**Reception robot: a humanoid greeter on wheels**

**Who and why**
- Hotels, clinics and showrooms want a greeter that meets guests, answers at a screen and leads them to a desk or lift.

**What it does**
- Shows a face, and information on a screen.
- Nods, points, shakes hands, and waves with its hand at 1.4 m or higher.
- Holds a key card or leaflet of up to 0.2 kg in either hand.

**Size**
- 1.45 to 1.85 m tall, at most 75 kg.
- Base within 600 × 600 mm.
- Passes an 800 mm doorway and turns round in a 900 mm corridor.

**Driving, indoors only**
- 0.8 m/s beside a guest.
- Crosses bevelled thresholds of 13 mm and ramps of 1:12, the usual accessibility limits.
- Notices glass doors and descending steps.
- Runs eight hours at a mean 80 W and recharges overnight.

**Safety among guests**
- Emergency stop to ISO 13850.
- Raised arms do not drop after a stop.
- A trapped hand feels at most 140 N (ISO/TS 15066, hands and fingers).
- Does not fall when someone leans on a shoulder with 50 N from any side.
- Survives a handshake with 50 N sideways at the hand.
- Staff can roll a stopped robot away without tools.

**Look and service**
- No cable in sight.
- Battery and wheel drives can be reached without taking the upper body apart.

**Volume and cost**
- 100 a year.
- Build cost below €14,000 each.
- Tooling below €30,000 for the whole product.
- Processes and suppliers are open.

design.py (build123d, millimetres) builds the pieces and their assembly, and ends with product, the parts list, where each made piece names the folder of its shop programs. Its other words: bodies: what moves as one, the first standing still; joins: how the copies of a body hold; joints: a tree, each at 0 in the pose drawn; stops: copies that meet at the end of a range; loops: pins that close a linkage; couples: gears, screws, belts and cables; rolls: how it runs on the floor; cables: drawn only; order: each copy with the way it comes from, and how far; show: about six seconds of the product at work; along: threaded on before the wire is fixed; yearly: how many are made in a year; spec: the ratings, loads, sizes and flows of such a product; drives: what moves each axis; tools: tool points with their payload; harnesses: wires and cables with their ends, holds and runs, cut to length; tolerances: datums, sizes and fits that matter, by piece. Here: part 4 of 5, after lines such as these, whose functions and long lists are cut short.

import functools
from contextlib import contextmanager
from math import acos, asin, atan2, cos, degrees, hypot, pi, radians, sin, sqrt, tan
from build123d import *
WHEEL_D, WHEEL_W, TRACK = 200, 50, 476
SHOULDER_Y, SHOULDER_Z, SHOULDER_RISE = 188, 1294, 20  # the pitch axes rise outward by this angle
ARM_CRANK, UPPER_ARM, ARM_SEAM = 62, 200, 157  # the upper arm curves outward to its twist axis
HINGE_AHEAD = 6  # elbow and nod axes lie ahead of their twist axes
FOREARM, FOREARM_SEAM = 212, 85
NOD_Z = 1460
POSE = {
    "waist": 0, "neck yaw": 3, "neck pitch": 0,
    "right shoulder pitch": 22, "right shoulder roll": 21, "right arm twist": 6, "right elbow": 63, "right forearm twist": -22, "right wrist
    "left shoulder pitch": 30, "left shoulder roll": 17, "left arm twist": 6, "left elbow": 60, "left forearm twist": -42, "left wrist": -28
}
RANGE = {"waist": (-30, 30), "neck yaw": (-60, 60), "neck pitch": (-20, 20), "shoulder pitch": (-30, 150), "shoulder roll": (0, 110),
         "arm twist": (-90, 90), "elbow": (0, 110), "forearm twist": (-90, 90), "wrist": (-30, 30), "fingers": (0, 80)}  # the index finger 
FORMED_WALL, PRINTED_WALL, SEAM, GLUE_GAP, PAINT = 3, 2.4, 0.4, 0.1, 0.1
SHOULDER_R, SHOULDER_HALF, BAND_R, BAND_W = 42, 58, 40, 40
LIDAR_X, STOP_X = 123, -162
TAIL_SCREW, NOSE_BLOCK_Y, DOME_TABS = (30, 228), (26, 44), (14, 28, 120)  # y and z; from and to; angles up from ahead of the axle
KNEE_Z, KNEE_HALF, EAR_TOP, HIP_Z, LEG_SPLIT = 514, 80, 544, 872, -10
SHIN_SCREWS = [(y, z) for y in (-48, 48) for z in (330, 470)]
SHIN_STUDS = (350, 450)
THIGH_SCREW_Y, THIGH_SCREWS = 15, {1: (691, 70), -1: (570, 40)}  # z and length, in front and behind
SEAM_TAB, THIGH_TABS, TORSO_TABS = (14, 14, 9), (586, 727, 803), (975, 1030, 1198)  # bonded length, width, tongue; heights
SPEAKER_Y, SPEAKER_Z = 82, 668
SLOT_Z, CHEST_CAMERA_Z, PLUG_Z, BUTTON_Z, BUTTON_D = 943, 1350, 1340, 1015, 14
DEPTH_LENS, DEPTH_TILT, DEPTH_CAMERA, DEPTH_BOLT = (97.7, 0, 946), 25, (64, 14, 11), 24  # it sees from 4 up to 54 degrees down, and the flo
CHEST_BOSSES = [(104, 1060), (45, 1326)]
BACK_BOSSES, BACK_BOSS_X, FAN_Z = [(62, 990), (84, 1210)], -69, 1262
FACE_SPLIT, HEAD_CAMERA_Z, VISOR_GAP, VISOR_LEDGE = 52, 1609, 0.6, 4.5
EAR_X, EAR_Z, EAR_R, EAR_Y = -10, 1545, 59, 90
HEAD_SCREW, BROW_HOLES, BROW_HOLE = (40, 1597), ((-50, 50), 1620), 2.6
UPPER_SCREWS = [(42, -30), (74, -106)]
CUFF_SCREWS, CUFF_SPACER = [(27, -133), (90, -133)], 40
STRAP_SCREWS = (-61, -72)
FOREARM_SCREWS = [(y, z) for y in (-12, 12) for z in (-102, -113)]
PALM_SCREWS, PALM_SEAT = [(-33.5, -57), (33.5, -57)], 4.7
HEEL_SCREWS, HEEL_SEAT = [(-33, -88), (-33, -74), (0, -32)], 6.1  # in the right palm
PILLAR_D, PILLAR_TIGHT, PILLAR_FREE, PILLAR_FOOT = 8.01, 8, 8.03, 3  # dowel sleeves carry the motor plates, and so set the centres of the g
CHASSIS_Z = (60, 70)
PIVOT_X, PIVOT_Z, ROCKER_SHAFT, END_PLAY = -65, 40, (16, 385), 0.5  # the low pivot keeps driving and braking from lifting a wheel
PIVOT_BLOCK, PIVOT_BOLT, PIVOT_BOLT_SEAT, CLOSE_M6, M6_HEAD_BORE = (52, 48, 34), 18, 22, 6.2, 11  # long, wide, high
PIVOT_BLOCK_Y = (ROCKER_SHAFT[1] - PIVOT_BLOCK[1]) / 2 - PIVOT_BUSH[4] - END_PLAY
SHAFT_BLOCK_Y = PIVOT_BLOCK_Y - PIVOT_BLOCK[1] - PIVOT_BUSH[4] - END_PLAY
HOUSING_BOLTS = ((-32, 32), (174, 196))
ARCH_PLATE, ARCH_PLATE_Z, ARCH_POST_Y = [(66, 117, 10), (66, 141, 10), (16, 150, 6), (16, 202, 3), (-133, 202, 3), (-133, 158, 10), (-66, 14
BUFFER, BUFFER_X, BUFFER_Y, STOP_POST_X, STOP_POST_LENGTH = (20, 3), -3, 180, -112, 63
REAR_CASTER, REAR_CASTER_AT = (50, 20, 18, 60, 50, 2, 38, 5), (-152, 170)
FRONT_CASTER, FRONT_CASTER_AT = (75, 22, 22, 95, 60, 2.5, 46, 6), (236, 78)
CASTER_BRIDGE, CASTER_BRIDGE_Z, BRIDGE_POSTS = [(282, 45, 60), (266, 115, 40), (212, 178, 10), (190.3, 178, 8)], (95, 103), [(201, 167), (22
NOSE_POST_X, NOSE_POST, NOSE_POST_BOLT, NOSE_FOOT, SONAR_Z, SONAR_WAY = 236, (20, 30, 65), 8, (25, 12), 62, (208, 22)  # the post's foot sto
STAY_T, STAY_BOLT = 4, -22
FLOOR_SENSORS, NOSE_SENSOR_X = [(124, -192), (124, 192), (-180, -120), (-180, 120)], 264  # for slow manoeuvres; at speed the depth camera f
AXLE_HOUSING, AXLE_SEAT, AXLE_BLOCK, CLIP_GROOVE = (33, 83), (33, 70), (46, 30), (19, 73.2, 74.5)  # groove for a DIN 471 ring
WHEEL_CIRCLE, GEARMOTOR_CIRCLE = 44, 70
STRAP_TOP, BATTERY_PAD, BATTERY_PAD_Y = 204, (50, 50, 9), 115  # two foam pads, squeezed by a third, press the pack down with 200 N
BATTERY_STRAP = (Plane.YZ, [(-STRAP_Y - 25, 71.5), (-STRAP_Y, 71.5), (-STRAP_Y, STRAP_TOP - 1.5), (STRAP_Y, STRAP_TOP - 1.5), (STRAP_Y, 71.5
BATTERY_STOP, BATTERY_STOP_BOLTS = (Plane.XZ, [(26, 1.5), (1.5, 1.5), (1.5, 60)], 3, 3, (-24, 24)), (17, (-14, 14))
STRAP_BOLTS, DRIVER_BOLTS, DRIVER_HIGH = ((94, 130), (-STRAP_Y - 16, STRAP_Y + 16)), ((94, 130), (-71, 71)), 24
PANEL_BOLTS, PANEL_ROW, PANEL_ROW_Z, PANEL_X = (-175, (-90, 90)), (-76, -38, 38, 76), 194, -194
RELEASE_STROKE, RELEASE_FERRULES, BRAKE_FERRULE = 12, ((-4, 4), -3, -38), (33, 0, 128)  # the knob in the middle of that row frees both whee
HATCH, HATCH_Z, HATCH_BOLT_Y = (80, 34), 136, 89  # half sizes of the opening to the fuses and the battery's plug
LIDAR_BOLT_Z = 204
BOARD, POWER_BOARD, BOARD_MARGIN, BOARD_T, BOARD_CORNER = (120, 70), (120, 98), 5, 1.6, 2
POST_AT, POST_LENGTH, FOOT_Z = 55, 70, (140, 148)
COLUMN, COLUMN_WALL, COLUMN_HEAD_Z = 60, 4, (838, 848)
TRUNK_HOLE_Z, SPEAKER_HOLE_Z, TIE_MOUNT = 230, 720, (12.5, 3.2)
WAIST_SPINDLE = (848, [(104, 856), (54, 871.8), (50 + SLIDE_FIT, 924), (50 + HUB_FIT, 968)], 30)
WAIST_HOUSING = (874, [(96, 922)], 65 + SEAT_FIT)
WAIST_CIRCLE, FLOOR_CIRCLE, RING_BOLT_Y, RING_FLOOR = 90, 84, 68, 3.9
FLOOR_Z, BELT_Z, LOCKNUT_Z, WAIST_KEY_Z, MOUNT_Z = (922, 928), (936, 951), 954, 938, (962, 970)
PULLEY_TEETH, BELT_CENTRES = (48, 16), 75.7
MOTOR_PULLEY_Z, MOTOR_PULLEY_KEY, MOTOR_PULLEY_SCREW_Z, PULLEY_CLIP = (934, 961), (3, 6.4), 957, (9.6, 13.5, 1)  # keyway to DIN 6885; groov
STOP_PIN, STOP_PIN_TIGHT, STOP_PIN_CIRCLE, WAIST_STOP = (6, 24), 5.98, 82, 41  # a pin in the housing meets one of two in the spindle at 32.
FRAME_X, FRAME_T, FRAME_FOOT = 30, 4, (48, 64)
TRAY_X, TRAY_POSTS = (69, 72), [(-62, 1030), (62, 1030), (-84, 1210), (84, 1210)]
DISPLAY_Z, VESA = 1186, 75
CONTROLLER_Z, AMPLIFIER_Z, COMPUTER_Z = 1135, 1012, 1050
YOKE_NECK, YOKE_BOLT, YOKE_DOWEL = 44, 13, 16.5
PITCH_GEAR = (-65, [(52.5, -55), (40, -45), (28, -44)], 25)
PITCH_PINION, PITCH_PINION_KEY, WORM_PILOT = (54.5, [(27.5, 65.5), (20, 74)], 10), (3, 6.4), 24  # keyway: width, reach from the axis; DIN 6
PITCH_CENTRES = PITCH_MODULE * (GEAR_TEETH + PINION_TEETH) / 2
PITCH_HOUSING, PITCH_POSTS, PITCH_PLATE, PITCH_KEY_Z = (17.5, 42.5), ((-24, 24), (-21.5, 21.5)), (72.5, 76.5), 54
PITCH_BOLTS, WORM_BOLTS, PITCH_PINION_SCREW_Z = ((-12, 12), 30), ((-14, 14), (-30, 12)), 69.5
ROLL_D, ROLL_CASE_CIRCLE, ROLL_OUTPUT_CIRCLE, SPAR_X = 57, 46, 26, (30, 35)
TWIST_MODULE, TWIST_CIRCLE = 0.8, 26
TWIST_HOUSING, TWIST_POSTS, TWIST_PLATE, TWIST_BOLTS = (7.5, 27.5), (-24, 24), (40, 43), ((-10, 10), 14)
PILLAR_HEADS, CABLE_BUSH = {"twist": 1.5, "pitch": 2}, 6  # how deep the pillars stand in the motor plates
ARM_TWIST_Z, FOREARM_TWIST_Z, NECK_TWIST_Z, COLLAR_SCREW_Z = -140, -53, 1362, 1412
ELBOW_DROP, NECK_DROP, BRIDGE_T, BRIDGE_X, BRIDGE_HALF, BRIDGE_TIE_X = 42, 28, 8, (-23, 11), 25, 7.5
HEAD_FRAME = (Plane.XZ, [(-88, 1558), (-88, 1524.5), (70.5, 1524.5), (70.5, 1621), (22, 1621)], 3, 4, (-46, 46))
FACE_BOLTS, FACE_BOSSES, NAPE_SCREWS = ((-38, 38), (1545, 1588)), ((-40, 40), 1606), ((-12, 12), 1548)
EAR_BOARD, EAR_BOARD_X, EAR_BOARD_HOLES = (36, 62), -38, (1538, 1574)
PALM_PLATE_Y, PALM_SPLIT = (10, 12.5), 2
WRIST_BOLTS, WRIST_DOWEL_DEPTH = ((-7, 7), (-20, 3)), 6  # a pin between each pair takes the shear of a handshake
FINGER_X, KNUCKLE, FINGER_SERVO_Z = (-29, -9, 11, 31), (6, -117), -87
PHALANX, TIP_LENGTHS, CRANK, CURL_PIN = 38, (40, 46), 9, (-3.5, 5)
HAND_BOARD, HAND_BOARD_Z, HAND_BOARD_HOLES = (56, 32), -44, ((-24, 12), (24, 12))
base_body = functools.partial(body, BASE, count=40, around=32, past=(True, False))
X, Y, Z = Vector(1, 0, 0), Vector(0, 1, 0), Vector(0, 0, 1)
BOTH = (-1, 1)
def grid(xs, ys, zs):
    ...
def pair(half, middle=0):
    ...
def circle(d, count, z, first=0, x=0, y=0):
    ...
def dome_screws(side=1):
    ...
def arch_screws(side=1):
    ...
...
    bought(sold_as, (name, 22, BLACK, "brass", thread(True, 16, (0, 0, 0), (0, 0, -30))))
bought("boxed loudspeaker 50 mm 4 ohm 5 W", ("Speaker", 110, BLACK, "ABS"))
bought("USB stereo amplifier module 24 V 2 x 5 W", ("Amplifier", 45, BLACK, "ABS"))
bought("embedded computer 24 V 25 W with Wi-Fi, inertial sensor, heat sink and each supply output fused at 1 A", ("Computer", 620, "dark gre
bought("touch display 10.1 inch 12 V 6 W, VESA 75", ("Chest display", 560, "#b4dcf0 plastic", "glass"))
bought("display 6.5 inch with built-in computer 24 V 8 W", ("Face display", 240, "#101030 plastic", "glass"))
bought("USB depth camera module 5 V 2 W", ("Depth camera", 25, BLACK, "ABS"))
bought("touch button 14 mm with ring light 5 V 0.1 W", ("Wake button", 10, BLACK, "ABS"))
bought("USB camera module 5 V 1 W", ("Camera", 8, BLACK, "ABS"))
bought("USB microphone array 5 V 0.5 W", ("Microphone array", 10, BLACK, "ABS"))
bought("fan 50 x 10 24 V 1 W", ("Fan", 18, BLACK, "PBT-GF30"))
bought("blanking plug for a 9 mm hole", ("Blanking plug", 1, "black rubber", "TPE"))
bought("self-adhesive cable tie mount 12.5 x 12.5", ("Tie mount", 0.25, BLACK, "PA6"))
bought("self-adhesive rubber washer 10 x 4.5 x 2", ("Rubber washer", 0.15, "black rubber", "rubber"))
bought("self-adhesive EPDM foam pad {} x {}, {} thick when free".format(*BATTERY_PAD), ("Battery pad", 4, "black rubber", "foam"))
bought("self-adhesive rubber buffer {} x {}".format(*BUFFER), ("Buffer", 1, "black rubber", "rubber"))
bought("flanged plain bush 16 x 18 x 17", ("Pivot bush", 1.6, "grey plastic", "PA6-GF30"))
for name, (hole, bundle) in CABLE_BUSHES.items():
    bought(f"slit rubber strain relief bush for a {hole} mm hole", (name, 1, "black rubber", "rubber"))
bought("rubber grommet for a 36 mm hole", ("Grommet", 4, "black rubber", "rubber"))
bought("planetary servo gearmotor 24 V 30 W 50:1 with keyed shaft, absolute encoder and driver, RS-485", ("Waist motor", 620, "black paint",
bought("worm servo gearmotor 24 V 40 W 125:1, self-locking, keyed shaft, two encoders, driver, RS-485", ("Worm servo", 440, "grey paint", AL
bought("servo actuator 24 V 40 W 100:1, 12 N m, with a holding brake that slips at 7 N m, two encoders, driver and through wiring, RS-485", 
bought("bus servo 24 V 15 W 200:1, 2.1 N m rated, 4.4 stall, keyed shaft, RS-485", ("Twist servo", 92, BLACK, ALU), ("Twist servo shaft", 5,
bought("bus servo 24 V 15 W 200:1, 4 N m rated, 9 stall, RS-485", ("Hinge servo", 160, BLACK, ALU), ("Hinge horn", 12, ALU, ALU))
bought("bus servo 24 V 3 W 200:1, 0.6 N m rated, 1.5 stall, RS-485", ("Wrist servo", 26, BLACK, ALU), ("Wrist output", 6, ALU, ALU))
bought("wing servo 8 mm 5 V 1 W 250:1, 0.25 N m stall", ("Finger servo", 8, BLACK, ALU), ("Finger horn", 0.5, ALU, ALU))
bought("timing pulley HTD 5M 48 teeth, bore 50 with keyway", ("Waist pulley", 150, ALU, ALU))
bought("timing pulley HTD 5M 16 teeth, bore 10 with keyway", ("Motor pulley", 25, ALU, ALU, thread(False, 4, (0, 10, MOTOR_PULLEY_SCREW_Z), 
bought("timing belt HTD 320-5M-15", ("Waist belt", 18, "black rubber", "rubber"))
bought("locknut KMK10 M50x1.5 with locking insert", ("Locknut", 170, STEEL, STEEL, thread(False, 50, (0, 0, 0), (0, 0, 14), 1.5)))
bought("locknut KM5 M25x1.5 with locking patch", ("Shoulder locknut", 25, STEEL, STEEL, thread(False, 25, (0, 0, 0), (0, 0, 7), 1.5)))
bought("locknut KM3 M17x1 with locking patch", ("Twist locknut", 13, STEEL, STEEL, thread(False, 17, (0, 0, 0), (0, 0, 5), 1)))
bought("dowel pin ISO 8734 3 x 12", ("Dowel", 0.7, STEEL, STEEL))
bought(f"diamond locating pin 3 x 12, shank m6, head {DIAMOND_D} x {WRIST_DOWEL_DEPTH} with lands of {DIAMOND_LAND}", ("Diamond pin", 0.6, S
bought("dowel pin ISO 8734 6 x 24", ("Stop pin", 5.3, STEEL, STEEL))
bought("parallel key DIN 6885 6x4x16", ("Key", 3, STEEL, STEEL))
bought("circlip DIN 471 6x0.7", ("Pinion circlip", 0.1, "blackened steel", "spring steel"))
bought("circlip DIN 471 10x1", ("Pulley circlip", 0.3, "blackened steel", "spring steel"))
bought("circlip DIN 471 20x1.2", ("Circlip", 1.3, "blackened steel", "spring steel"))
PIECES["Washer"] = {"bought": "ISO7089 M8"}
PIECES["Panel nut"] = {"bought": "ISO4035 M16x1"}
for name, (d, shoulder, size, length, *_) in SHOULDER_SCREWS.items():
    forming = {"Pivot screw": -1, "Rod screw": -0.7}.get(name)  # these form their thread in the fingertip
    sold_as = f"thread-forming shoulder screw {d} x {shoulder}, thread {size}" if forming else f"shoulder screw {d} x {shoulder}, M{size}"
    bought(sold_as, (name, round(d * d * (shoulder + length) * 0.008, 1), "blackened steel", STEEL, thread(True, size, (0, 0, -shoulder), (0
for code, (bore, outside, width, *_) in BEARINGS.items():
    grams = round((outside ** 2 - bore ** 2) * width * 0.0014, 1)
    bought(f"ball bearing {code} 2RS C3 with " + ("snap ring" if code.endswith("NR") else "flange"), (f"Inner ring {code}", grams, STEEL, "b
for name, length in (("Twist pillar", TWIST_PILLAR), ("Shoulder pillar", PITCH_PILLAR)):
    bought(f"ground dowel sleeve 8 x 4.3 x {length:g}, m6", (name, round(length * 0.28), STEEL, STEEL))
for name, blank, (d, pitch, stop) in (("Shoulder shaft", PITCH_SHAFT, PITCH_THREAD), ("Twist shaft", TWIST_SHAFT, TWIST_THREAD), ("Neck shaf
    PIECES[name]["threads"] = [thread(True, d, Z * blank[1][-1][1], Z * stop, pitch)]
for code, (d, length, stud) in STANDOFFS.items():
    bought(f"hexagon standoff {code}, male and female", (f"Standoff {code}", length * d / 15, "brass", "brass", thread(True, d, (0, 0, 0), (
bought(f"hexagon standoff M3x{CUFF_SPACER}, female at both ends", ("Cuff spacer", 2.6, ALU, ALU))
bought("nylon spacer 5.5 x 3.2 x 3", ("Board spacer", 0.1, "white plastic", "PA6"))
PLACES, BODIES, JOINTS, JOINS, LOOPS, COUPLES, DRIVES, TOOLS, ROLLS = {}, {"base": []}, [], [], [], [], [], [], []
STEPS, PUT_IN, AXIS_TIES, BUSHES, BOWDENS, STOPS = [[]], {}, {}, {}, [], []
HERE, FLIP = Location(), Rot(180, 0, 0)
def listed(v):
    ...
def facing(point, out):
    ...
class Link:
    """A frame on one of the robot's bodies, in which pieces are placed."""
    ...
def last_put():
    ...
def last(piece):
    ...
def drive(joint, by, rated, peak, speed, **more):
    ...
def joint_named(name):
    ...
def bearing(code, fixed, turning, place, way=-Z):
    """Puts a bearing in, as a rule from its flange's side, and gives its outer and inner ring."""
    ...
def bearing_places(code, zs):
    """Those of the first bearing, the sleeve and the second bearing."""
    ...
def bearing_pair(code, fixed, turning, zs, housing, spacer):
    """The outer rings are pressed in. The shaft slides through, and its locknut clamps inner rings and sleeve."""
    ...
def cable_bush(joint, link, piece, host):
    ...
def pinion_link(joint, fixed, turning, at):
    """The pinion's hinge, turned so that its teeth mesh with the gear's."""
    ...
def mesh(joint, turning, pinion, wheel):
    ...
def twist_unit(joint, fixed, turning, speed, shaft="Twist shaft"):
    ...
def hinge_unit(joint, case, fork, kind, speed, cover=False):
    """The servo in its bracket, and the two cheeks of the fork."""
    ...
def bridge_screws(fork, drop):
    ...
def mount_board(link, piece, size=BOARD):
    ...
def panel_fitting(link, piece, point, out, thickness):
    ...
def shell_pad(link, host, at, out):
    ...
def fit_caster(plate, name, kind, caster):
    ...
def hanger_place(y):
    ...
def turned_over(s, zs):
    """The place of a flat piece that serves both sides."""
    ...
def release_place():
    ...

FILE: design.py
def build_wheel(base, side, s):
    """The rocker with its axle unit and caster, its stops, and the wheel."""
    name, inward, (low, top) = f"{side} wheel", Plane((0, 0, 0), x_dir=X * s, z_dir=Y * -s), CHASSIS_Z
    pads = [(STOP_POST_X, top + STOP_POST_LENGTH), (BUFFER_X, WHEEL_D / 2 + AXLE_BLOCK[1])]
    ends = [rocker_stop(*pad) for pad in pads]
    rocker = Link(base.at(Pos(PIVOT_X, s * PIVOT_BLOCK_Y, PIVOT_Z)).hinge(f"{side} rocker", f"{side} rocker", -Y, 0, ends).body)
    joint_named(rocker.body)["holds_by"] = "load"  # the floor sets it
    hub, pivot = rocker.at(Pos(0, s * TRACK / 2, WHEEL_D / 2)), rocker.at(hanger_place(s * PIVOT_BLOCK_Y))
    fixed, wheel = hub.at(inward), hub.hinge(name, name, Y).at(inward)
    with base.group(f"{side} rocker unit", Y * s, 220):
        axle, (first, between, second) = wheel.put("Axle"), bearing_places("6004NR", AXLE_SEAT)
        JOINS.append([bearing("6004NR", fixed, wheel, first, Z)[1], axle, "press"])
        wheel.put("Axle sleeve", place=between)
        housing = fixed.put("Axle housing")
        JOINS.append([bearing("6004NR", fixed, wheel, second)[1], axle, "press"])
        wheel.put("Circlip", place=Pos(0, 0, CLIP_GROOVE[1] + 0.05), snap=axle)
        face = Pos(0, 0, AXLE_HOUSING[1])
        drive(name, fixed.step([fixed.add("Wheel motor", face * Rot(0, 0, 90 + 90 * s)), wheel.add("Wheel motor shaft", face)]), 6, 12, 570, brake=True)
        fixed.screws("Cap", 5, 16, circle(GEARMOTOR_CIRCLE, 4, AXLE_HOUSING[1] + 6, 45), Z)
        rocker.put("Rocker", -Z, place=turned_over(s, CHASSIS_Z))
        rocker.screws("Cap", 6, 20, grid(HOUSING_BOLTS[0], [s * y for y in HOUSING_BOLTS[1]], low), -Z)
        with pivot.group(f"{side} pivot", Z, 50):
            eye = pivot.put("Pivot block")
            for k in BOTH:
                pivot.put("Pivot bush", Y * k, 25, facing((0, k * PIVOT_BLOCK[1] / 2, low - PIVOT_Z), Y * -k), press=eye)
        pivot.screws("Cap", 6, 30, grid(pair(PIVOT_BOLT), 0, PIVOT_BOLT_SEAT), Z)
        post = rocker.put("Stop post", place=Pos(STOP_POST_X, s * BUFFER_Y, top))
        rocker.screws("Cap", 6, 20, [(STOP_POST_X, s * BUFFER_Y, low)], -Z)
        buffers = [rocker.put("Buffer", Z, 20, Pos(x, s * BUFFER_Y, z), glue=host) for (x, z), host in zip(pads, (post, housing))]
        fit_caster(rocker.at(Pos(REAR_CASTER_AT[0], s * REAR_CASTER_AT[1])), f"{side} rear caster", "Caster", REAR_CASTER)
    end = Vector(PIVOT_X, s * ROCKER_SHAFT[1] / 2, PIVOT_Z)
    base.several("End washer", [end], Y * s)
    base.screws("Cap", 8, 16, [end + Y * s * 2], Y * s)
    posts = (pair(POST_AT), s * ARCH_POST_Y)
    base.several("Column post", grid(*posts, top), Z, 100)
    plate = base.put("Arch plate", place=turned_over(s, ARCH_PLATE_Z))
    post_screws(base, posts, ARCH_PLATE_Z[1])
    STOPS.extend({"joint": rocker.body, "at": angle, "between": [buffer, plate]} for angle, buffer in zip(ends, buffers))
    knob, brake = release_place().from_local_coords(grid(*RELEASE_FERRULES)[s < 0]), Link(None, PLACES["Wheel motor"][-1]).point(BRAKE_FERRULE)
    BOWDENS.append({"d": 4, "finish": "black rubber", "through": [["base", listed(knob), listed(X)], [rocker.body, listed(brake), listed(X)]]})
    wheel = wheel.at(FLIP)
    tyre, _ = wheel.step([wheel.add("Tyre"), wheel.add("Wheel rim")])
    wheel.screws("Cap", 6, 20, circle(WHEEL_CIRCLE, 4, 19, 45), Z)
    wheel.put("Wheel trim", place=Pos(0, 0, 29), glue=wheel.put("Hub cap"))
    wheel.screws("Button", 5, 20, [(0, 0, 29)], Z)
    ROLLS.append([name, tyre])


def post_screws(base, posts, z):
    base.several("Washer", grid(*posts, z), Z)
    base.screws("Cap", 8, 90, grid(*posts, z + 1.6), Z)


def fit_stays(base, pieces, first):
    for k, piece in enumerate(pieces, first):
        for s in BOTH:
            foot = base.at(stay_place(k, s)[0])
            shell_pad(base, foot.put(piece), *dome_screws(s)[k])
            foot.screws("Button", 5, 10, [(STAY_BOLT, 0, STAY_T)], Z)


def build_nose(base):
    (low, top), (deep, _, high) = CASTER_BRIDGE_Z, NOSE_POST
    base.several("Bridge post", bridge_posts(CHASSIS_Z[1]), Z)
    with base.group("nose"):
        base.put("Caster bridge")
        panel_fitting(base, "Floor sensor", (NOSE_SENSOR_X, 0, low), -Z, top - low)
        with base.group("nose post", -Z, 50):
            base.put("Nose post", place=Pos(NOSE_POST_X, 0, 0))
            panel_fitting(base, "Ultrasonic sensor", (NOSE_POST_X + deep / 2, 0, SONAR_Z), X, deep)
            base.several("Nose foot", [(NOSE_POST_X, 0, low - high)], -Z)
        base.screws("Cap", 5, 16, grid(NOSE_POST_X, pair(NOSE_POST_BOLT), top), Z)
    base.screws("Cap", 6, 40, bridge_posts(top), Z)
    for side, s in (("right", -1), ("left", 1)):
        fit_caster(base.at(Pos(FRONT_CASTER_AT[0], s * FRONT_CASTER_AT[1])), f"{side} front caster", "Front caster", FRONT_CASTER)


def build_base(base):
    low, top = CHASSIS_Z
    with base.group("chassis"):
        base.put("Chassis")
        for y in pair(SHAFT_BLOCK_Y):
            base.at(hanger_place(y)).put("Shaft block")
            base.at(hanger_place(y)).screws("Cap", 6, 30, grid(pair(PIVOT_BOLT), 0, PIVOT_BOLT_SEAT), Z)
        base.put("Rocker shaft", Y, 400, facing((PIVOT_X, 0, PIVOT_Z), Y))
        base.screws("Set", 4, 5, grid(PIVOT_X, pair(SHAFT_BLOCK_Y), PIVOT_Z - ROCKER_SHAFT[0] / 2 - 5), -Z)
        build_nose(base)
        for x, y in FLOOR_SENSORS:
            panel_fitting(base, "Floor sensor", (x, y, low), -Z, top - low)
    fit_stays(base, ("Front stay", "Side stay"), 0)
    build_wheel(base, "right", -1)
    build_wheel(base, "left", 1)
    fit_stays(base, ("Rear stay", "Front arch stay", "Rear arch stay"), 2)
    mount_board(base.at(base_board_place(-1)), "Power board", POWER_BOARD)
    mount_board(base.at(base_board_place(1)), "Controller board")
    base.put("Battery stop", place=battery_stop_place())
    base.at(battery_stop_place()).screws("Button", 5, 10, grid(*BATTERY_STOP_BOLTS, 3), Z)
    battery = base.put("Battery", Z, 250)
    for y in pair(BATTERY_PAD_Y):
        base.put("Battery pad", place=Pos(sum(BATTERY_STRAP[4]) / 2, y), glue=battery)
    base.put("Battery strap", Z, 250)
    base.screws("Button", 5, 10, grid(*STRAP_BOLTS, top + 3), Z)
    base.put("Wheel driver")
    base.screws("Button", 3, 6, grid(*DRIVER_BOLTS, STRAP_TOP + 3), Z)
    with base.group("rear panel", Z, 250):
        base.put("Rear panel")
        for piece, y in zip(("Ultrasonic sensor", "Main switch", "Charge socket", "Ultrasonic sensor"), PANEL_ROW):
            panel_fitting(base, piece, (PANEL_X, y, PANEL_ROW_Z), -X, 3)
        release = base.step([base.add("Brake release", release_place()), Link("release knob").add("Release knob", release_place())], -X)
        JOINTS.append({"name": "brake release", "type": "slide", "on": "base", "moves": "release knob", "at": listed(release_place().origin), "axis": listed(-X), "range": [0, RELEASE_STROKE], "holds_by": release})
        base.several("Panel nut", [release_place().origin + X * 3], X)
        stop = base.step([base.add("Stop switch"), Link("stop button").add("Stop button", Pos(STOP_X, 0, 0))])
        JOINTS.append({"name": "stop button", "type": "slide", "on": "base", "moves": "stop button", "at": [STOP_X, 0, 300], "axis": [0, 0, -1], "range": [0, 4], "holds_by": stop})
        base.screws("Button", 3, 8, grid(STOP_X, pair(17), 260), -Z)
    base.screws("Button", 5, 10, grid(*PANEL_BOLTS, top + 3), Z)
    base.several("Column post", grid(pair(POST_AT), pair(POST_AT), top), Z, 200)
    with base.group("column", Z, 200):
        tube = base.put("Column tube", weld=base.put("Column foot"))  # MAG fillet welds
        base.put("Column head", weld=tube)
        with base.group("lidar", X, 100):
            base.put("Lidar bracket")
            base.put("Lidar")
            base.screws("Button", 3, 8, grid(LIDAR_X, pair(20), 232), -Z)
        base.screws("Button", 4, 8, grid(33, pair(14), LIDAR_BOLT_Z), X)
    post_screws(base, (pair(POST_AT), pair(POST_AT)), FOOT_Z[1])
    for s, z in ((-1, TRUNK_HOLE_Z), (1, SPEAKER_HOLE_Z)):
        base.put("Grommet", X * s, 20, facing((s * COLUMN / 2, 0, z), X * s), snap=tube)


def close_base(base):
    """Two screws open the hatch. Each half of the dome comes off sideways with six screws, and bares battery, driver and motors; the leg covers stay on."""
    for side, s in (("right", -1), ("left", 1)):
        with base.group(f"dome {side}", Y * s, 300):
            half = base.put(f"Dome {side}")
            base.put(f"{side.title()} arch liner", -Y * s, 260)
            for at, out in arch_screws(s):
                base.screws("Tapping", 2.9, 9.5, [at + out * PAINT], out)
            for piece in ("nose block", "tail boss"):
                base.put(f"{side.title()} {piece}", -Y * s, 60, glue=half)
            for out in (X.rotate(Axis.Y, -angle) for angle in DOME_TABS):
                start = Z * WHEEL_D / 2 + out.cross(Y) * s * (SEAM_TAB[1] / 2 + 1)
                base.put("Seam tab", place=seam_tab_place(base_body(FORMED_WALL), start, Y * s, out), glue=half)
                base.path(-out * 20, -Y * s * 60)
        for at, out in dome_screws(s):
            base.screws("Bright", 4, 10, [at], out)
        base.screws("Button", 4, 8, [tail_screw(PANEL_X - 4, s)], -X)
    base.put("Hatch cover", -X)
    base.screws("Button", 4, 6, grid(PANEL_X - 1.5, pair(HATCH_BOLT_Y), HATCH_Z), -X)
    with base.group("speakers", X):
        base.put("Speaker plate")
        for s in BOTH:
            base.put("Speaker", X, place=Pos(32, s * SPEAKER_Y, SPEAKER_Z))
            base.screws("Button", 4, 8, grid(30, pair(16, s * SPEAKER_Y), SPEAKER_Z), -X)
    base.screws("Button", 4, 6, grid(32, pair(14), SPEAKER_Z), X)


def build_waist(base):
    torso = base.axis("", "waist", "torso", Z)
    ring = base.put("Waist ring")
    for at, out in hip_screws(1) + hip_screws(-1):
        shell_pad(base, ring, at, out)
    base.screws("Button", 4, 10, grid(0, pair(RING_BOLT_Y), COLUMN_HEAD_Z[1] + RING_FLOOR), Z)
    with base.group("waist spindle", Z, 80):
        spindle = base.put("Waist spindle")
        JOINS.extend([pin, spindle, "press"] for pin in base.several("Stop pin", stop_pins(WAIST_SPINDLE[0] + STOP_PIN[1], *pair(WAIST_STOP)), Z))
    PIECES["Waist spindle"]["threads"] = [thread(True, 50, (0, 0, 968), (0, 0, LOCKNUT_Z - 1), 1.5)]
    base.screws("Cap", 6, 16, circle(WAIST_CIRCLE, 6, 856), Z)
    with torso.group("waist bearing"):
        bearing_pair("6810NR", torso, base, (WAIST_HOUSING[0], FLOOR_Z[0]), torso.put("Waist housing"), "Waist sleeve")
        torso.put("Stop pin", -Z, 40, facing(*stop_pins(WAIST_HOUSING[0] - 10, 0), -Z), press="Waist housing-1")
        torso.put("Torso floor")
        torso.screws("Cap", 5, 16, circle(FLOOR_CIRCLE, 6, FLOOR_Z[1]), Z)
    base.put("Key", X, 30, Pos(22.5, 0, WAIST_KEY_Z), press=spindle)
    base.path(X * 6, Z * 60)
    wheel = base.put("Waist pulley")
    base.put("Locknut", place=Pos(0, 0, LOCKNUT_Z))
    for turn in (0, 180):
        plate = torso.at(Rot(0, 0, turn))
        plate.put("Frame plate", X)
        plate.screws("Button", 6, 10, grid(FRAME_FOOT[0], pair(FRAME_FOOT[1]), FLOOR_Z[1] + FRAME_T), Z)
    mount = torso.at(Pos(0, BELT_CENTRES, 0))
    pulley, face = mount.hinge("waist motor", "waist motor pulley"), Pos(0, 0, MOUNT_Z[1])
    with torso.group("waist drive", Y):
        mount.put("Waist motor mount", place=Pos(0, 0, MOUNT_Z[0]))
        drive("waist", mount.step([mount.add("Waist motor", face), pulley.add("Waist motor shaft", face)]), 8, 16, 30)
        mount.screws("Cap", 3, 12, circle(35, 4, MOUNT_Z[0], 45), -Z)
        small = pulley.put("Motor pulley", -Z)
        pulley.put("Pulley circlip", -Z, 20, Pos(0, 0, MOTOR_PULLEY_Z[0] - PULLEY_CLIP[2] - 0.05), snap="Waist motor shaft-1")
        pulley.screws("Set", 4, 5, [(0, 10, MOTOR_PULLEY_SCREW_Z)], Y)
    STEPS[-1].append({"put": [torso.add("Waist belt")], "in_place": "wound"})  # an endless belt, looped over both pulleys before the motor is slid outward
    COUPLES.append({"follows": "waist motor", "drive": "waist", "ratio": -PULLEY_TEETH[0] / PULLEY_TEETH[1], "between": [small, wheel], "belt": "Waist belt-1", "planet": True})  # the motor walks round the fixed pulley
    for s in BOTH:
        torso.screws("Cap", 4, 12, grid(s * (FRAME_X + FRAME_T), pair(12, BELT_CENTRES), MOUNT_Z[0] + 4), X * s)
    return torso

def curl(bend):
    """The angles of fingertip and curl link, from the knuckle's X, when the first link bends so far."""
    joint, fixed, pin = (X * PHALANX).rotate(Axis.Z, bend), Vector(*CURL_PIN), Vector(CURL_PIN[0], -CURL_PIN[1])
    span, link = fixed - joint, hypot(PHALANX, 2 * CURL_PIN[1])
    tip = degrees(atan2(span.Y, span.X) + acos((span.length ** 2 + pin.length ** 2 - link ** 2) / (2 * span.length * pin.length)) - atan2(pin.Y, pin.X))
    reach = joint + pin.rotate(Axis.Z, tip) - fixed
    return tip, degrees(atan2(reach.Y, reach.X))


def build_finger(name, hand, x, bend, tip_piece):
    root = hand.at(Plane((x, *KNUCKLE), x_dir=-Z, z_dir=X))
    servo, (tip_angle, link_angle) = root.at(Pos(KNUCKLE[1] - FINGER_SERVO_Z, 0, 0)), curl(bend)
    first = root.hinge(name, name, Z, bend, RANGE["fingers"])
    tip = first.at(Pos(PHALANX, 0, 0)).hinge(f"{name} tip", f"{name} tip", Z, tip_angle - bend)
    link = root.at(Pos(*CURL_PIN, -6.7)).hinge(f"{name} link", f"{name} link", Z, link_angle)
    horn = servo.hinge(f"{name} horn", f"{name} horn", Z, bend)
    rod = horn.at(Pos(crank_pin() + Z * 7.9)).hinge(f"{name} rod", f"{name} rod", Z, -bend)
    with hand.group(name, -Y, 60):
        root.put("Knuckle", place=Pos(0, 0, -6))
        first.put("Phalanx", place=Pos(0, 0, 2.2) * FLIP)
        root.several("Knuckle screw", [(0, 0, 7.4)], Z)
        tip.put(tip_piece, -Z, place=Pos(0, 0, -6))
        tip.several("Pivot screw", [(0, 0, 7.4)], Z)
        link.put("Curl link", -Z, place=Pos(0, 0, -0.5))
        root.several("Link screw", [(*CURL_PIN, -7.4)], -Z)
        tip.several("Rod screw", [(CURL_PIN[0], -CURL_PIN[1], -7.4)], -Z)
        rod.put("Push rod", place=Pos(0, 0, -0.5))
        first.several("Link screw", [crank_pin() + Z * 8.6], Z)
        drive(name, servo.step([servo.add("Finger servo"), horn.add("Finger horn")], -Z), 0.1, 0.25, 80)
        horn.several("Horn screw", [crank_pin() + Z * 8.6], Z)
    hand.screws("Button", 2.5, 8, palm_points(x - 2, (-99, -106)), Y)
    servo.screws("Cap", 2, 5, grid(-20.5, 2, pair(4.5, -3.5)), -Y)
    LOOPS.append({"between": [link.body, tip.body], "at": listed(tip.point((CURL_PIN[0], -CURL_PIN[1], -6.7))), "axis": listed(root.way(Z))})
    LOOPS.append({"between": [rod.body, first.body], "at": listed(first.point(crank_pin() + Z * 7.9)), "axis": listed(root.way(Z))})


def build_hand(side, hand, wrist):
    plate = hand.put("Palm plate")
    for pin, tip in zip(("Dowel", "Diamond pin"), grid(0, PALM_PLATE_Y[0] - WRIST_DOWEL_DEPTH, WRIST_BOLTS[1])):
        hand.put(pin, -Y, 40, Plane(tip, x_dir=X, z_dir=-Y), press=plate)  # the diamond's lands stand square to the line between the pins
    drive(f"{side} wrist", hand.step([hand.add("Wrist servo"), wrist.add("Wrist output")], -Y), 0.6, 1.5, 120)
    hand.screws("Cap", 3, 8, palm_points(*WRIST_BOLTS), Y)
    for k, x in enumerate(FINGER_X[::-1], 1):
        build_finger(f"{side} finger {k}", hand, x, POSE[f"{side} fingers"], "Long fingertip" if k in (2, 3) else "Short fingertip")
    card = hand.at(Plane((0, PALM_PLATE_Y[0] - 3, HAND_BOARD_Z), x_dir=X, z_dir=-Y))
    card.several("Board spacer", [(x, y, -3) for x, y in HAND_BOARD_HOLES], Z)
    card.put("Hand board")
    card.screws("Button", 2.5, 8, [(x, y, BOARD_T) for x, y in HAND_BOARD_HOLES], Z)
    TOOLS.append({"on": plate, "at": listed(hand.point((0, 30, -95))), "payload_kg": 0.2})


def build_arm(side, s, torso):
    rise, outward = radians(SHOULDER_RISE), Rot(0, 0, 90 - 90 * s)
    yoke = torso.at(Pos(0, s * SHOULDER_Y, SHOULDER_Z)).axis(side, "shoulder pitch", "shoulder", Vector(0, -cos(rise), -s * sin(rise)))
    upper = yoke.axis(side, "shoulder roll", "upper arm", X * s)
    knuckle = upper.at(Pos(0, s * ARM_CRANK, ARM_TWIST_Z)).axis(side, "arm twist", "elbow knuckle", Z * -s)
    elbow = knuckle.at(Pos(HINGE_AHEAD, 0, -UPPER_ARM - ARM_TWIST_Z))
    fork = elbow.axis(side, "elbow", "elbow fork", -Y)
    stub = fork.at(Pos(-HINGE_AHEAD, 0, 0))
    forearm = stub.axis(side, "forearm twist", "forearm", Z * -s)
    wrist = forearm.at(Pos(0, 0, -FOREARM))
    hand = wrist.axis(side, "wrist", "hand", X * -s).at(Rot(0, 0, 90 + 90 * s))
    yoke, upper, out = yoke.at(outward), upper.at(outward), Vector(0, cos(rise), sin(rise))
    fixed, shaft, drum = torso.at(shoulder_plane(s)), yoke.at(Plane(out * -YOKE_NECK, x_dir=X, z_dir=-out)), yoke.at(Plane((0, 0, 0), x_dir=out, z_dir=X))
    spars, joint = upper.at(Plane.YZ), f"{side} shoulder pitch"

    with fixed.group(f"{side} shoulder unit", -Z, 200):
        housing = fixed.put("Shoulder housing")
        bearing_pair("F6805", fixed, shaft, PITCH_HOUSING, housing, "Shoulder sleeve")
        JOINS.extend([pillar, housing, "press"] for pillar in fixed.several("Shoulder pillar", grid(*PITCH_POSTS, PITCH_HOUSING[1] - PILLAR_FOOT), Z))
        fixed.put("Shoulder liner", -Z, glue=housing)
        with fixed.group(f"{side} yoke", -Z):
            band = drum.put("Shoulder yoke")
            JOINS.extend([pin, band, "press"] for pin in shaft.several("Dowel", grid(pair(YOKE_DOWEL), 0, 5), Z))
            drive(f"{side} shoulder roll", drum.step([drum.add("Roll actuator"), spars.add("Roll output")]), 12, 25, 60, brake=True)
            drum.screws("Cap", 3, 10, circle(ROLL_CASE_CIRCLE, 6, -BAND_W / 2, 30), -Z)
            cable_bush(joint, shaft.at(Pos(0, 0, -CABLE_BUSH)), "Shoulder cable bush", band)
            shaft.put("Shoulder shaft")
            shaft.screws("Cap", 4, 12, grid(pair(YOKE_BOLT), pair(YOKE_BOLT), 5), Z)
        shaft.put("Key", X, 30, Pos(10, 0, PITCH_KEY_Z), press=last("Shoulder shaft"))
        shaft.path(X * 5, Z * 40)
        wheel = shaft.put("Shoulder gear", place=FLIP)
        shaft.put("Shoulder locknut", place=Pos(0, 0, -PITCH_GEAR[0]))
        pinion, face, worm = pinion_link(joint, fixed, shaft, Y * -PITCH_CENTRES), Pos(0, 0, PITCH_PLATE[1]), fixed.at(Pos(0, -PITCH_CENTRES, 0))
        with fixed.group(f"{joint} servo", Z, 60):
            unit = fixed.step([worm.add("Worm servo", face), pinion.add("Worm servo shaft", face)])
            drive(joint, unit, 12, 20, 60)
            joint_named(joint)["holds_by"] = unit  # the worm locks itself
            fixed.put("Worm plate", -Z)
            worm.screws("Button", 4, 10, grid(*WORM_BOLTS, PITCH_PLATE[0]), -Z)
            mesh(joint, shaft, pinion.put("Shoulder pinion", -Z), wheel)
            pinion.screws("Set", 4, 5, [(PITCH_PINION_KEY[1] + 4.8, 0, PITCH_PINION_SCREW_Z)], X)
        fixed.screws("Cap", 4, 45, grid(*PITCH_POSTS, PITCH_PLATE[1]), Z)
    for k in BOTH:
        fixed.screws("Button", 5, 12, grid(k * (FRAME_X + FRAME_T), *PITCH_BOLTS), X * k)

    spars.put("Drive spar", place=Pos(0, 0, SPAR_X[0]))
    spars.screws("Button", 4, 10, circle(ROLL_OUTPUT_CIRCLE, 4, SPAR_X[1], 45), Z)
    with spars.group(f"{side} shoulder idler", -Z, 40):
        idler = spars.put("Idler spar", place=Pos(0, 0, -SPAR_X[1]))
        JOINS.append([bearing("F6805", spars, drum, Pos(0, 0, -SPAR_X[1] - 1.5))[0], idler, "press"])
    twist = upper.at(Pos(0, ARM_CRANK, ARM_TWIST_Z) * Rot(0, 0, 180))
    with upper.group(f"{side} arm twist unit", -Z):
        spindle = twist_unit(f"{side} arm twist", twist, knuckle.at(Rot(0, 0, 90 + 90 * s)), 90)
    for k in BOTH:
        twist.screws("Button", 3, 10, grid(k * SPAR_X[1], *TWIST_BOLTS), X * k)
    elbow.put("Hinge bracket", -Z)
    knuckle.screws("Cap", 3, 6, circle(TWIST_CIRCLE, 4, -2, 45), -Z)
    hinge_unit(f"{side} elbow", elbow, fork, "Elbow", 90, cover=True)

    with stub.group(f"{side} forearm unit", -Z):
        inward = Pos(0, 0, FOREARM_TWIST_Z) * FLIP
        twist_unit(f"{side} forearm twist", forearm.at(inward), stub.at(inward), 120)
        halves = [forearm.at(Rot(0, 0, turn)) for turn in (0, 180)]
        for half in halves:
            half.put("Forearm spar", X)
            half.screws("Button", 3, 8, grid(33, TWIST_BOLTS[0], FOREARM_TWIST_Z - TWIST_BOLTS[1]), X)
        with forearm.group(f"{side} hand unit", -Z, 60):
            build_hand(side, hand, wrist)
        for half in halves:
            half.screws("Cap", 2, 6, grid(18, pair(6), -FOREARM), X)
        stub.put("Cover strap")
        fork.put("Hinge bridge", place=Pos(0, 0, -ELBOW_DROP))
        stub.screws("Button", 3, 16, circle(TWIST_CIRCLE, 4, -ELBOW_DROP, 45), Z)
    bridge_screws(fork, ELBOW_DROP)
    wire_arm(side, upper, knuckle, spindle, fork, forearm, hand)

    hand.put(f"{side.title()} palm", Y)
    hand.screws("Button", 3, 8, heel_screws(PALM_PLATE_Y[1] + HEEL_SEAT, s), Y)
    hand.put("Hand back", -Y)
    hand.screws("Tapping", 2.9, 13, [(x, PALM_PLATE_Y[0] - PALM_SEAT, z) for x, z in PALM_SCREWS], -Y)
    for half in halves:
        half.put("Forearm cover", X)
        half.screws("Button", 3, 12, [(41, y, z) for y, z in FOREARM_SCREWS], X)
        half.screws("Button", 3, 20, [(29, 0, -FOREARM)], X)
    for k, end in ((1, "front"), (-1, "back")):
        stub.put(f"Elbow cover {end}")
        stub.path(X * k * 50, X * k * 100 - Z * 150)
        stub.screws("Button", 3, 6, grid(k * 44, 0, STRAP_SCREWS), X * k)
    for k, end in ((1, "front"), (-1, "back")):
        upper.put(f"Upper arm {end}", X * k)
        upper.screws("Button", 3, 8, [(k * (SPAR_X[1] + 3), y, z) for y, z in UPPER_SCREWS], X * k)
        if k > 0:
            upper.several("Cuff spacer", cuff_screws(CUFF_SPACER / 2), -X, 70)
        upper.screws("Button", 3, 8, cuff_screws(k * (CUFF_SPACER / 2 + 3)), X * k)


def build_head(torso):
    neck = torso.at(Pos(0, 0, NECK_TWIST_Z)).axis("", "neck yaw", "neck", Z)
    fork = neck.at(Pos(HINGE_AHEAD, 0, NOD_Z - NECK_TWIST_Z))
    case = fork.axis("", "neck pitch", "head", Y)
    head, fixed = case.at(Pos(-HINGE_AHEAD, 0, -NOD_Z)), torso.at(Pos(0, 0, NECK_TWIST_Z) * FLIP)
    with torso.group("neck unit"):
        twist_unit("neck yaw", fixed, neck.at(FLIP), 90, "Neck shaft")
    for s in BOTH:
        fixed.screws("Button", 3, 10, grid(s * (FRAME_X + FRAME_T), *TWIST_BOLTS), X * s)
    neck.put("Neck collar", place=Pos(0, 0, -NECK_TWIST_Z))
    neck.screws("Button", 3, 10, [(-21, 0, COLLAR_SCREW_Z - NECK_TWIST_Z)], -X)
    fork.put("Hinge bridge", place=Pos(0, 0, -NECK_DROP))
    fork.screws("Button", 3, 16, circle(TWIST_CIRCLE, 4, -NECK_DROP, 45, -HINGE_AHEAD), Z)
    AXIS_TIES["neck pitch"] = mounted_tie(fork, "Hinge bridge-1", (BRIDGE_TIE_X, 0, -NECK_DROP), Z, X, 3.8)
    with head.group("head unit"):
        head.put("Head frame")
        head.put("Microphone array")
        head.screws("Cap", 2, 6, grid(36, pair(14), 1619.5), -Z)
        head.put("Camera", X, place=Plane((91, 0, HEAD_CAMERA_Z), x_dir=Y, z_dir=X))
        head.screws("Cap", 2, 6, grid(69, pair(13), HEAD_CAMERA_Z - 3), -X)
        head.put("Face display", X)
        head.screws("Button", 3, 8, grid(69, *FACE_BOLTS), -X)
        head.put("Ear bracket", -Z, 120)
        case.put("Hinge bracket", -Z)
        head.screws("Cap", 3, 8, circle(TWIST_CIRCLE, 4, 1518, 45), -Z)
        hinge_unit("neck pitch", case, fork, "Neck", 60)
        for s in BOTH:
            head.several("Board spacer", grid(EAR_BOARD_X, s * 69, EAR_BOARD_HOLES), Y * s)
            head.put("Ear board", Y * s, place=Plane((EAR_BOARD_X, s * 72, sum(EAR_BOARD_HOLES) / 2), x_dir=X, z_dir=Y * s))
            head.screws("Button", 3, 8, grid(EAR_BOARD_X, s * (72 + BOARD_T), EAR_BOARD_HOLES), Y * s)
    bridge_screws(fork, NECK_DROP)
    return fork, head


def build_electronics(torso):
    face = FRAME_X + FRAME_T
    torso.several("Standoff M4x35", [(face, y, z) for y, z in TRAY_POSTS], X)
    with torso.group("screen tray", X):
        torso.put("Screen tray")
        torso.put("Chest display", X)
        torso.screws("Button", 4, 8, grid(TRAY_X[0], pair(VESA / 2), pair(VESA / 2, DISPLAY_Z)), -X)
        with torso.group("depth camera", X, 60):
            torso.put("Camera mount")
            torso.at(depth_plane()).put("Depth camera")
            torso.screws("Button", 3, 10, depth_screws(5), -depth_plane().z_dir)
        torso.screws("Tapping", 2.9, 9.5, grid(TRAY_X[0], pair(DEPTH_BOLT), SLOT_Z), -X)
        torso.put("Wake button", X)
        torso.screws("Button", 3, 6, grid(75.5, pair(17), BUTTON_Z), X)
        torso.put("Amplifier", -X)
        torso.screws("Button", 3, 6, grid(TRAY_X[0] - 3, pair(34), AMPLIFIER_Z), -X)
        mount_board(torso.at(Plane((TRAY_X[0], 0, CONTROLLER_Z), x_dir=-Y, z_dir=-X)), "Controller board")
    torso.screws("Button", 4, 8, [(TRAY_X[1], y, z) for y, z in TRAY_POSTS], X)
    torso.put("Computer", -X)
    torso.screws("Button", 4, 8, [(-face - 3, y, z) for y, z in TRAY_POSTS[:2]], -X)
    torso.several("Fan", [(-face, 0, FAN_Z)], -X)
    torso.screws("Button", 3, 14, grid(-face - 10, pair(20), pair(20, FAN_Z)), -X)
    torso.several("Standoff M4x35", back_screws(-face), -X)


def seam_tabs(link, shell, room, side, heights):
    """Those of the two halves of a cover lie side by side, so that neither half can step in or out."""
    for s in BOTH:
        tabs = [link.add("Seam tab", seam_tab_place(room, Z * (z + side * (SEAM_TAB[1] / 2 + 1)), X * side, Y * s)) for z in heights]
        JOINS.extend([tab, shell, "glue"] for tab in link.step(tabs, -Y * s, 20))
        link.path(-Y * s * 20, -X * side * 60)


def close_covers(base, torso, head):
    for end, s in (("back", -1), ("front", 1)):
        with base.group(f"shin {end}", X * s, 35):
            base.put(f"Ankle {end}", -Z, glue=base.put(f"Shin {end}"))
        base.path(Z * 60, X * s * 200)
    base.screws("Button", 4, 8, grid(-COLUMN / 2 - 4, 0, SHIN_STUDS), -X)
    base.screws("Tapping", 2.9, 13, [(LEG_SPLIT - 4, y, z) for y, z in SHIN_SCREWS], -X)
    base.put("Shin panel rim", X, glue="Shin front-1")
    for end, s in (("back", -1), ("front", 1)):
        with base.group(f"thigh {end}", X * s, 200):
            half = base.put(f"Thigh {end}")
            base.put("Thigh block" if s > 0 else "Knee block", -X * s, 120, glue=half)
            seam_tabs(base, half, thigh_form(s, FORMED_WALL), s, THIGH_TABS)
        base.screws("Cap", 4, THIGH_SCREWS[s][1], thigh_screws(s), X * s)
        for at, out in hip_screws(s):
            base.screws("Tapping", 2.9, 13, [at + out * PAINT], out)
    base.put("Thigh panel rim", X, glue="Thigh front-1")

    with torso.group("chest", X, 130):
        chest = torso.put("Chest shell")
        for piece in ("Lower left boss", "Lower right boss", "Upper left boss", "Upper right boss"):
            torso.put(piece, -X, 100, glue=chest)
        seam_tabs(torso, chest, torso_form(1, FORMED_WALL), 1, TORSO_TABS)
        (at, out), *plugs = chest_ports()
        torso.put("Camera", -out, 60, Plane(at + out * 0.3, x_dir=Y, z_dir=out), glue=chest)
        for at, out in plugs:
            torso.put("Blanking plug", out, 20, facing(at, out), snap=chest)
        torso.put("Sensor window", X, place=Plane((101, 0, SLOT_Z), x_dir=Y, z_dir=X), glue=torso.put("Sensor hood", X, glue=chest))
    torso.screws("Tapping", 2.9, 9.5, [(TRAY_X[0], s * y, z) for y, z in CHEST_BOSSES for s in BOTH], -X)
    torso.put("Screen surround", X, place=Plane.YZ.offset(87), glue="Chest display-1")
    with torso.group("back", -X, 200):
        back = torso.put("Back shell")
        for piece in ("Left loin boss", "Right loin boss", "Left back boss", "Right back boss"):
            torso.put(piece, X, 120, glue=back)
        seam_tabs(torso, back, torso_form(-1, FORMED_WALL), -1, TORSO_TABS)
    torso.screws("Button", 4, 10, back_screws(BACK_BOSS_X - 4), -X)

    with head.group("face", X, 80):
        ledge = head.put("Visor frame", -X, glue=head.put("Face shell"))
        head.put("Visor", X, glue=ledge)
    head.screws("Tapping", 2.9, 9.5, grid(69, *FACE_BOSSES), -X)
    with head.group("cranium", -X, 200):
        for side, s in (("right", -1), ("left", 1)):
            with head.group(f"cranium {side}", Y * s, 100):
                half = head.put(f"Cranium {side}")
                head.put(f"{side.title()} temple boss", -Y * s, 100, glue=half)
                head.put("Crescent lens", Y * s, place=Plane.XZ.offset(-s * (EAR_Y - 0.5) - 1), glue=half)
        JOINS.append(["Cranium left-1", "Cranium right-1", "glue"])
        head.put("Nape block", X, 200, glue=half)
    head.screws("Button", 3, 8, grid(HEAD_FRAME[1][0][0] - 5.5, *NAPE_SCREWS), -X)
    for s in BOTH:
        head.screws("Button", 3, 8, [(HEAD_SCREW[0], s * 74, HEAD_SCREW[1])], Y * s)
    head.put("Crown patch", glue=half)


# ================================================================ wiring
# Currents are those of all units at their rated power at once.
# Supply: battery 25.6 V, 32 Ah, 23.9 A, 25 A fuse -> power board J1. The charge socket goes to the battery's charge port (8 A, fused at 10 A); the pack reports its charge on the base's bus.
# VDRIVE, 20.8 A, behind the 30 A relays K1 and K2 in series. Each coil runs through one contact of the stop switch and a transistor of the base controller.
#   K1 closes first and charges the rail through 3.3 ohm across K2: to 94% in 50 ms, with the drives' 0.5 A of standby. Then K2 closes. Nothing bypasses K1.
#   The stop switch, the charger's plug or the brake release cuts all drives, until the key is turned to reset. The base controller reads both channels and both contacts ("Base monitor").
#   VWHEEL, 8 A, 10 A fuse: wheel driver -> phases, encoder and brake of each wheel motor (4 A each, 8 A for seconds), harnesses "Base power" and "... wheel".
#     The brakes' supply VBRAKE, 0.4 A, depends on both stop contacts, which also work the driver's two torque-off inputs ("Wheel stop"): no software takes part in a stop.
#     A stop also parts VWHEEL from VPORT. What the wheels feed back returns to the pack through diodes, whether the relays are open or not.
#   VPORT, 12.8 A, 15 A fuse: "Trunk" -> torso controller, eight RS-485 ports with self-resetting fuses. Every servo has its driver and encoders inside.
#     J1, J7 shoulder pitch; J2, J6 roll with its brake; J3, J5 arm twist, elbow, forearm twist, wrist and hand board in a chain, fed through the roll actuator;
#     J4 neck yaw and pitch; J8 waist. The hand board makes 5 V, 2 A for four finger servos.
#     Each port's fuse, plugs and wires bear the peak of all its drives at once (PEAK_AMPS, CHAIN_AMPS); the controller keeps the sum of the ports under 15 A.
# VLOGIC, 3.1 A, 5 A fuse, through the key switch and not cut by the stop switch. It has three branches:
#   1 A fuse: the stop loop, with the relay coils and the wheel brakes.
#   1 A fuse: the base controller and its bus (floor and ultrasonic sensors, the logic of wheel driver and battery; 0.25 A).
#   3 A fuse: torso controller, fan and computer. The computer's outputs, fused at 1 A each, feed lidar, amplifier, cameras, wake button and both displays;
#   the face display feeds head camera, microphones and ear lights.
AMPS = {"pitch": 1.6, "roll": 1.6, "arm": 2, "neck": 1.2, "waist": 1.2, "wheels": 8, "torso logic": 2.35, "base logic": 0.25, "stop loop": 0.5}
PEAK_AMPS, PORT_FUSES = {"pitch": 2.7, "roll": 3.3, "arm": 4.5, "neck": 2.6, "waist": 2.4}, {"pitch": 3, "roll": 4, "arm": 5, "neck": 3, "waist": 3}
CHAIN_AMPS = {"elbow": 3.2, "forearm twist": 1.9, "wrist": 0.7, "hand": 0.4, "nod": 1.3}  # peaks in the lead to each drive, with all that lie beyond it
PORTS = ("pitch", "roll", "arm", "neck", "arm", "roll", "pitch", "waist")
PORT_AMPS = [AMPS[use] for use in PORTS]
LOGIC_AMPS = round(sum(AMPS[use] for use in ("torso logic", "base logic", "stop loop")), 1)
BATTERY_AMPS = round(sum(PORT_AMPS) + AMPS["wheels"] + LOGIC_AMPS, 1)
ARM_WIRE, HAND_WIRE = "AWG22 PTFE flex", "AWG24 PTFE flex"  # thin-walled, for the hollow shafts
MONITOR = ["EN1", "EN2", "S_READY", "S_STOP1", "S_STOP2", "S_BETWEEN", "S_VDRIVE"]  # pins 5 to 11 of the lead from power board to base controller
HARNESSES = []
USB = [("USB5V", "red"), ("DM", "white"), ("DP", "green"), ("GND", "black")]
FED_USB = [*USB, ("AUX24V", "orange"), ("GND", "black")]
ETHERNET = [("AUX24V", "red"), ("GND", "black"), ("TXP", "orange"), ("TXN", "white"), ("RXP", "green"), ("RXN", "grey")]
VIDEO = [("AUX12V", "red"), ("GND", "black"), ("DM", "white"), ("DP", "green"), *((f"{lane}{pole}", colour) for lane, colour in (("LANE0", "blue"), ("LANE1", "yellow"), ("AUXCH", "grey")) for pole in "PN"),
         ("HPD", "brown"), ("SIGNAL0", "black")]
SCREENED_D = {1: 1.6, 2: 2.8, 3: 3.5, 6: 4.3}  # by the number of pairs


def socket(copy, port="in", **more):
    piece, count = copy.rsplit("-", 1)
    (plug, at, out, row), unit = SOCKETS[piece][port], Link(None, PLACES[piece][int(count) - 1])
    return {"on": copy, "by": plug, "at": listed(unit.point(at)), "out": listed(unit.way(out)), "row": listed(unit.way(row)), "keyed": "labelled", **more}


def header(board, reference, **more):
    return {"board": board, "ref": reference, "keyed": "labelled", **more}


def terminal(link, copy, by, at, out, row, **more):
    return {"on": copy, "by": by, "at": listed(link.point(at)), "out": listed(link.way(out)), "row": listed(link.way(row)), **more}


def tie(link, copy, at, along, **more):
    return {"tie": copy, "at": listed(link.point(at)), "along": listed(link.way(along)), **more}


def mounted_tie(link, host, at, out, along, bundle=3.4):
    """A tie on a mount that is stuck on as soon as its host is in place."""
    mount = link.put("Tie mount", out, 8, Plane(at, x_dir=along, z_dir=out), glue=host)
    ready = "Column head-1" if host.startswith("Column") else host  # the column is welded first
    steps = PUT_IN[ready]
    steps.insert(next(k for k, step in enumerate(steps, 1) if ready in step.get("put", ())), STEPS[-1].pop())
    return tie(link, mount, Vector(at) + out * (TIE_MOUNT[1] + bundle / 2 + 0.1), along)


def straight(cores, size="AWG28", amps=0.3, a="a", b="b"):
    kind = size if "PTFE" in size else f"{size} silicone"
    return [[net, f"{a}.{pin}", f"{b}.{pin}", f"{kind} {colour}", amps] for pin, (net, colour) in enumerate(cores, 1)]


def screened(cores, amps=0.3, a="a", b="b", pins=None):
    """A screened cable of twisted pairs for these pins, or for all; the screen is crimped in with the ground."""
    cores = [[net, str(pin), str(pin), colour, amps] for pin, (net, colour) in enumerate(cores, 1) if not pins or pin in pins]
    pairs = (len(cores) + 1) // 2
    return [{"kind": f"{pairs}x2x0.08 screened robot cable", "d": SCREENED_D[pairs], "from": a, "to": b, "cores": cores}]


def supply(net, size, amps, **ends):
    return straight([("GND", "black"), (net, "red")], size, amps, **ends)


def bus(net, size, amps, **ends):
    return supply(net, size, amps, **ends) + straight([*USB[:2], ("A", "yellow"), ("B", "green")], "AWG26", 0.05, **ends)[2:]


def harness(name, ends, holds, runs, wires, covers=None):
    """Laid after the last step. A run lists ends, holds and points; its free lengths stand in FREE_LENGTHS."""
    lengths, laid = iter(FREE_LENGTHS.get(name, [0] * 20)), []
    for k, run in enumerate(runs):
        via = [word for stop in run[:-1] for word in ([stop, next(lengths)] if isinstance(stop, str) else [listed(stop)])] + [run[-1]]
        laid.append({"via": via, "cover": covers[k]} if k in (covers or {}) else via)
    cables = [w for w in wires if isinstance(w, dict)]
    HARNESSES.append({"name": name, "after": last_put(), "ends": ends, "holds": holds, "runs": laid, "wires": [w for w in wires if w not in cables], "cables": cables})


def lead(name, link, a, way, b, wires, cover="braid"):
    """A harness of one run; way: points in the link's frame, and holds."""
    holds = {f"t{k}": stop for k, stop in enumerate(way) if isinstance(stop, dict)}
    harness(name, {"a": a, "b": b}, holds, [["a", *(f"t{k}" if isinstance(stop, dict) else link.point(stop) for k, stop in enumerate(way)), "b"]], wires, cover and {0: cover})
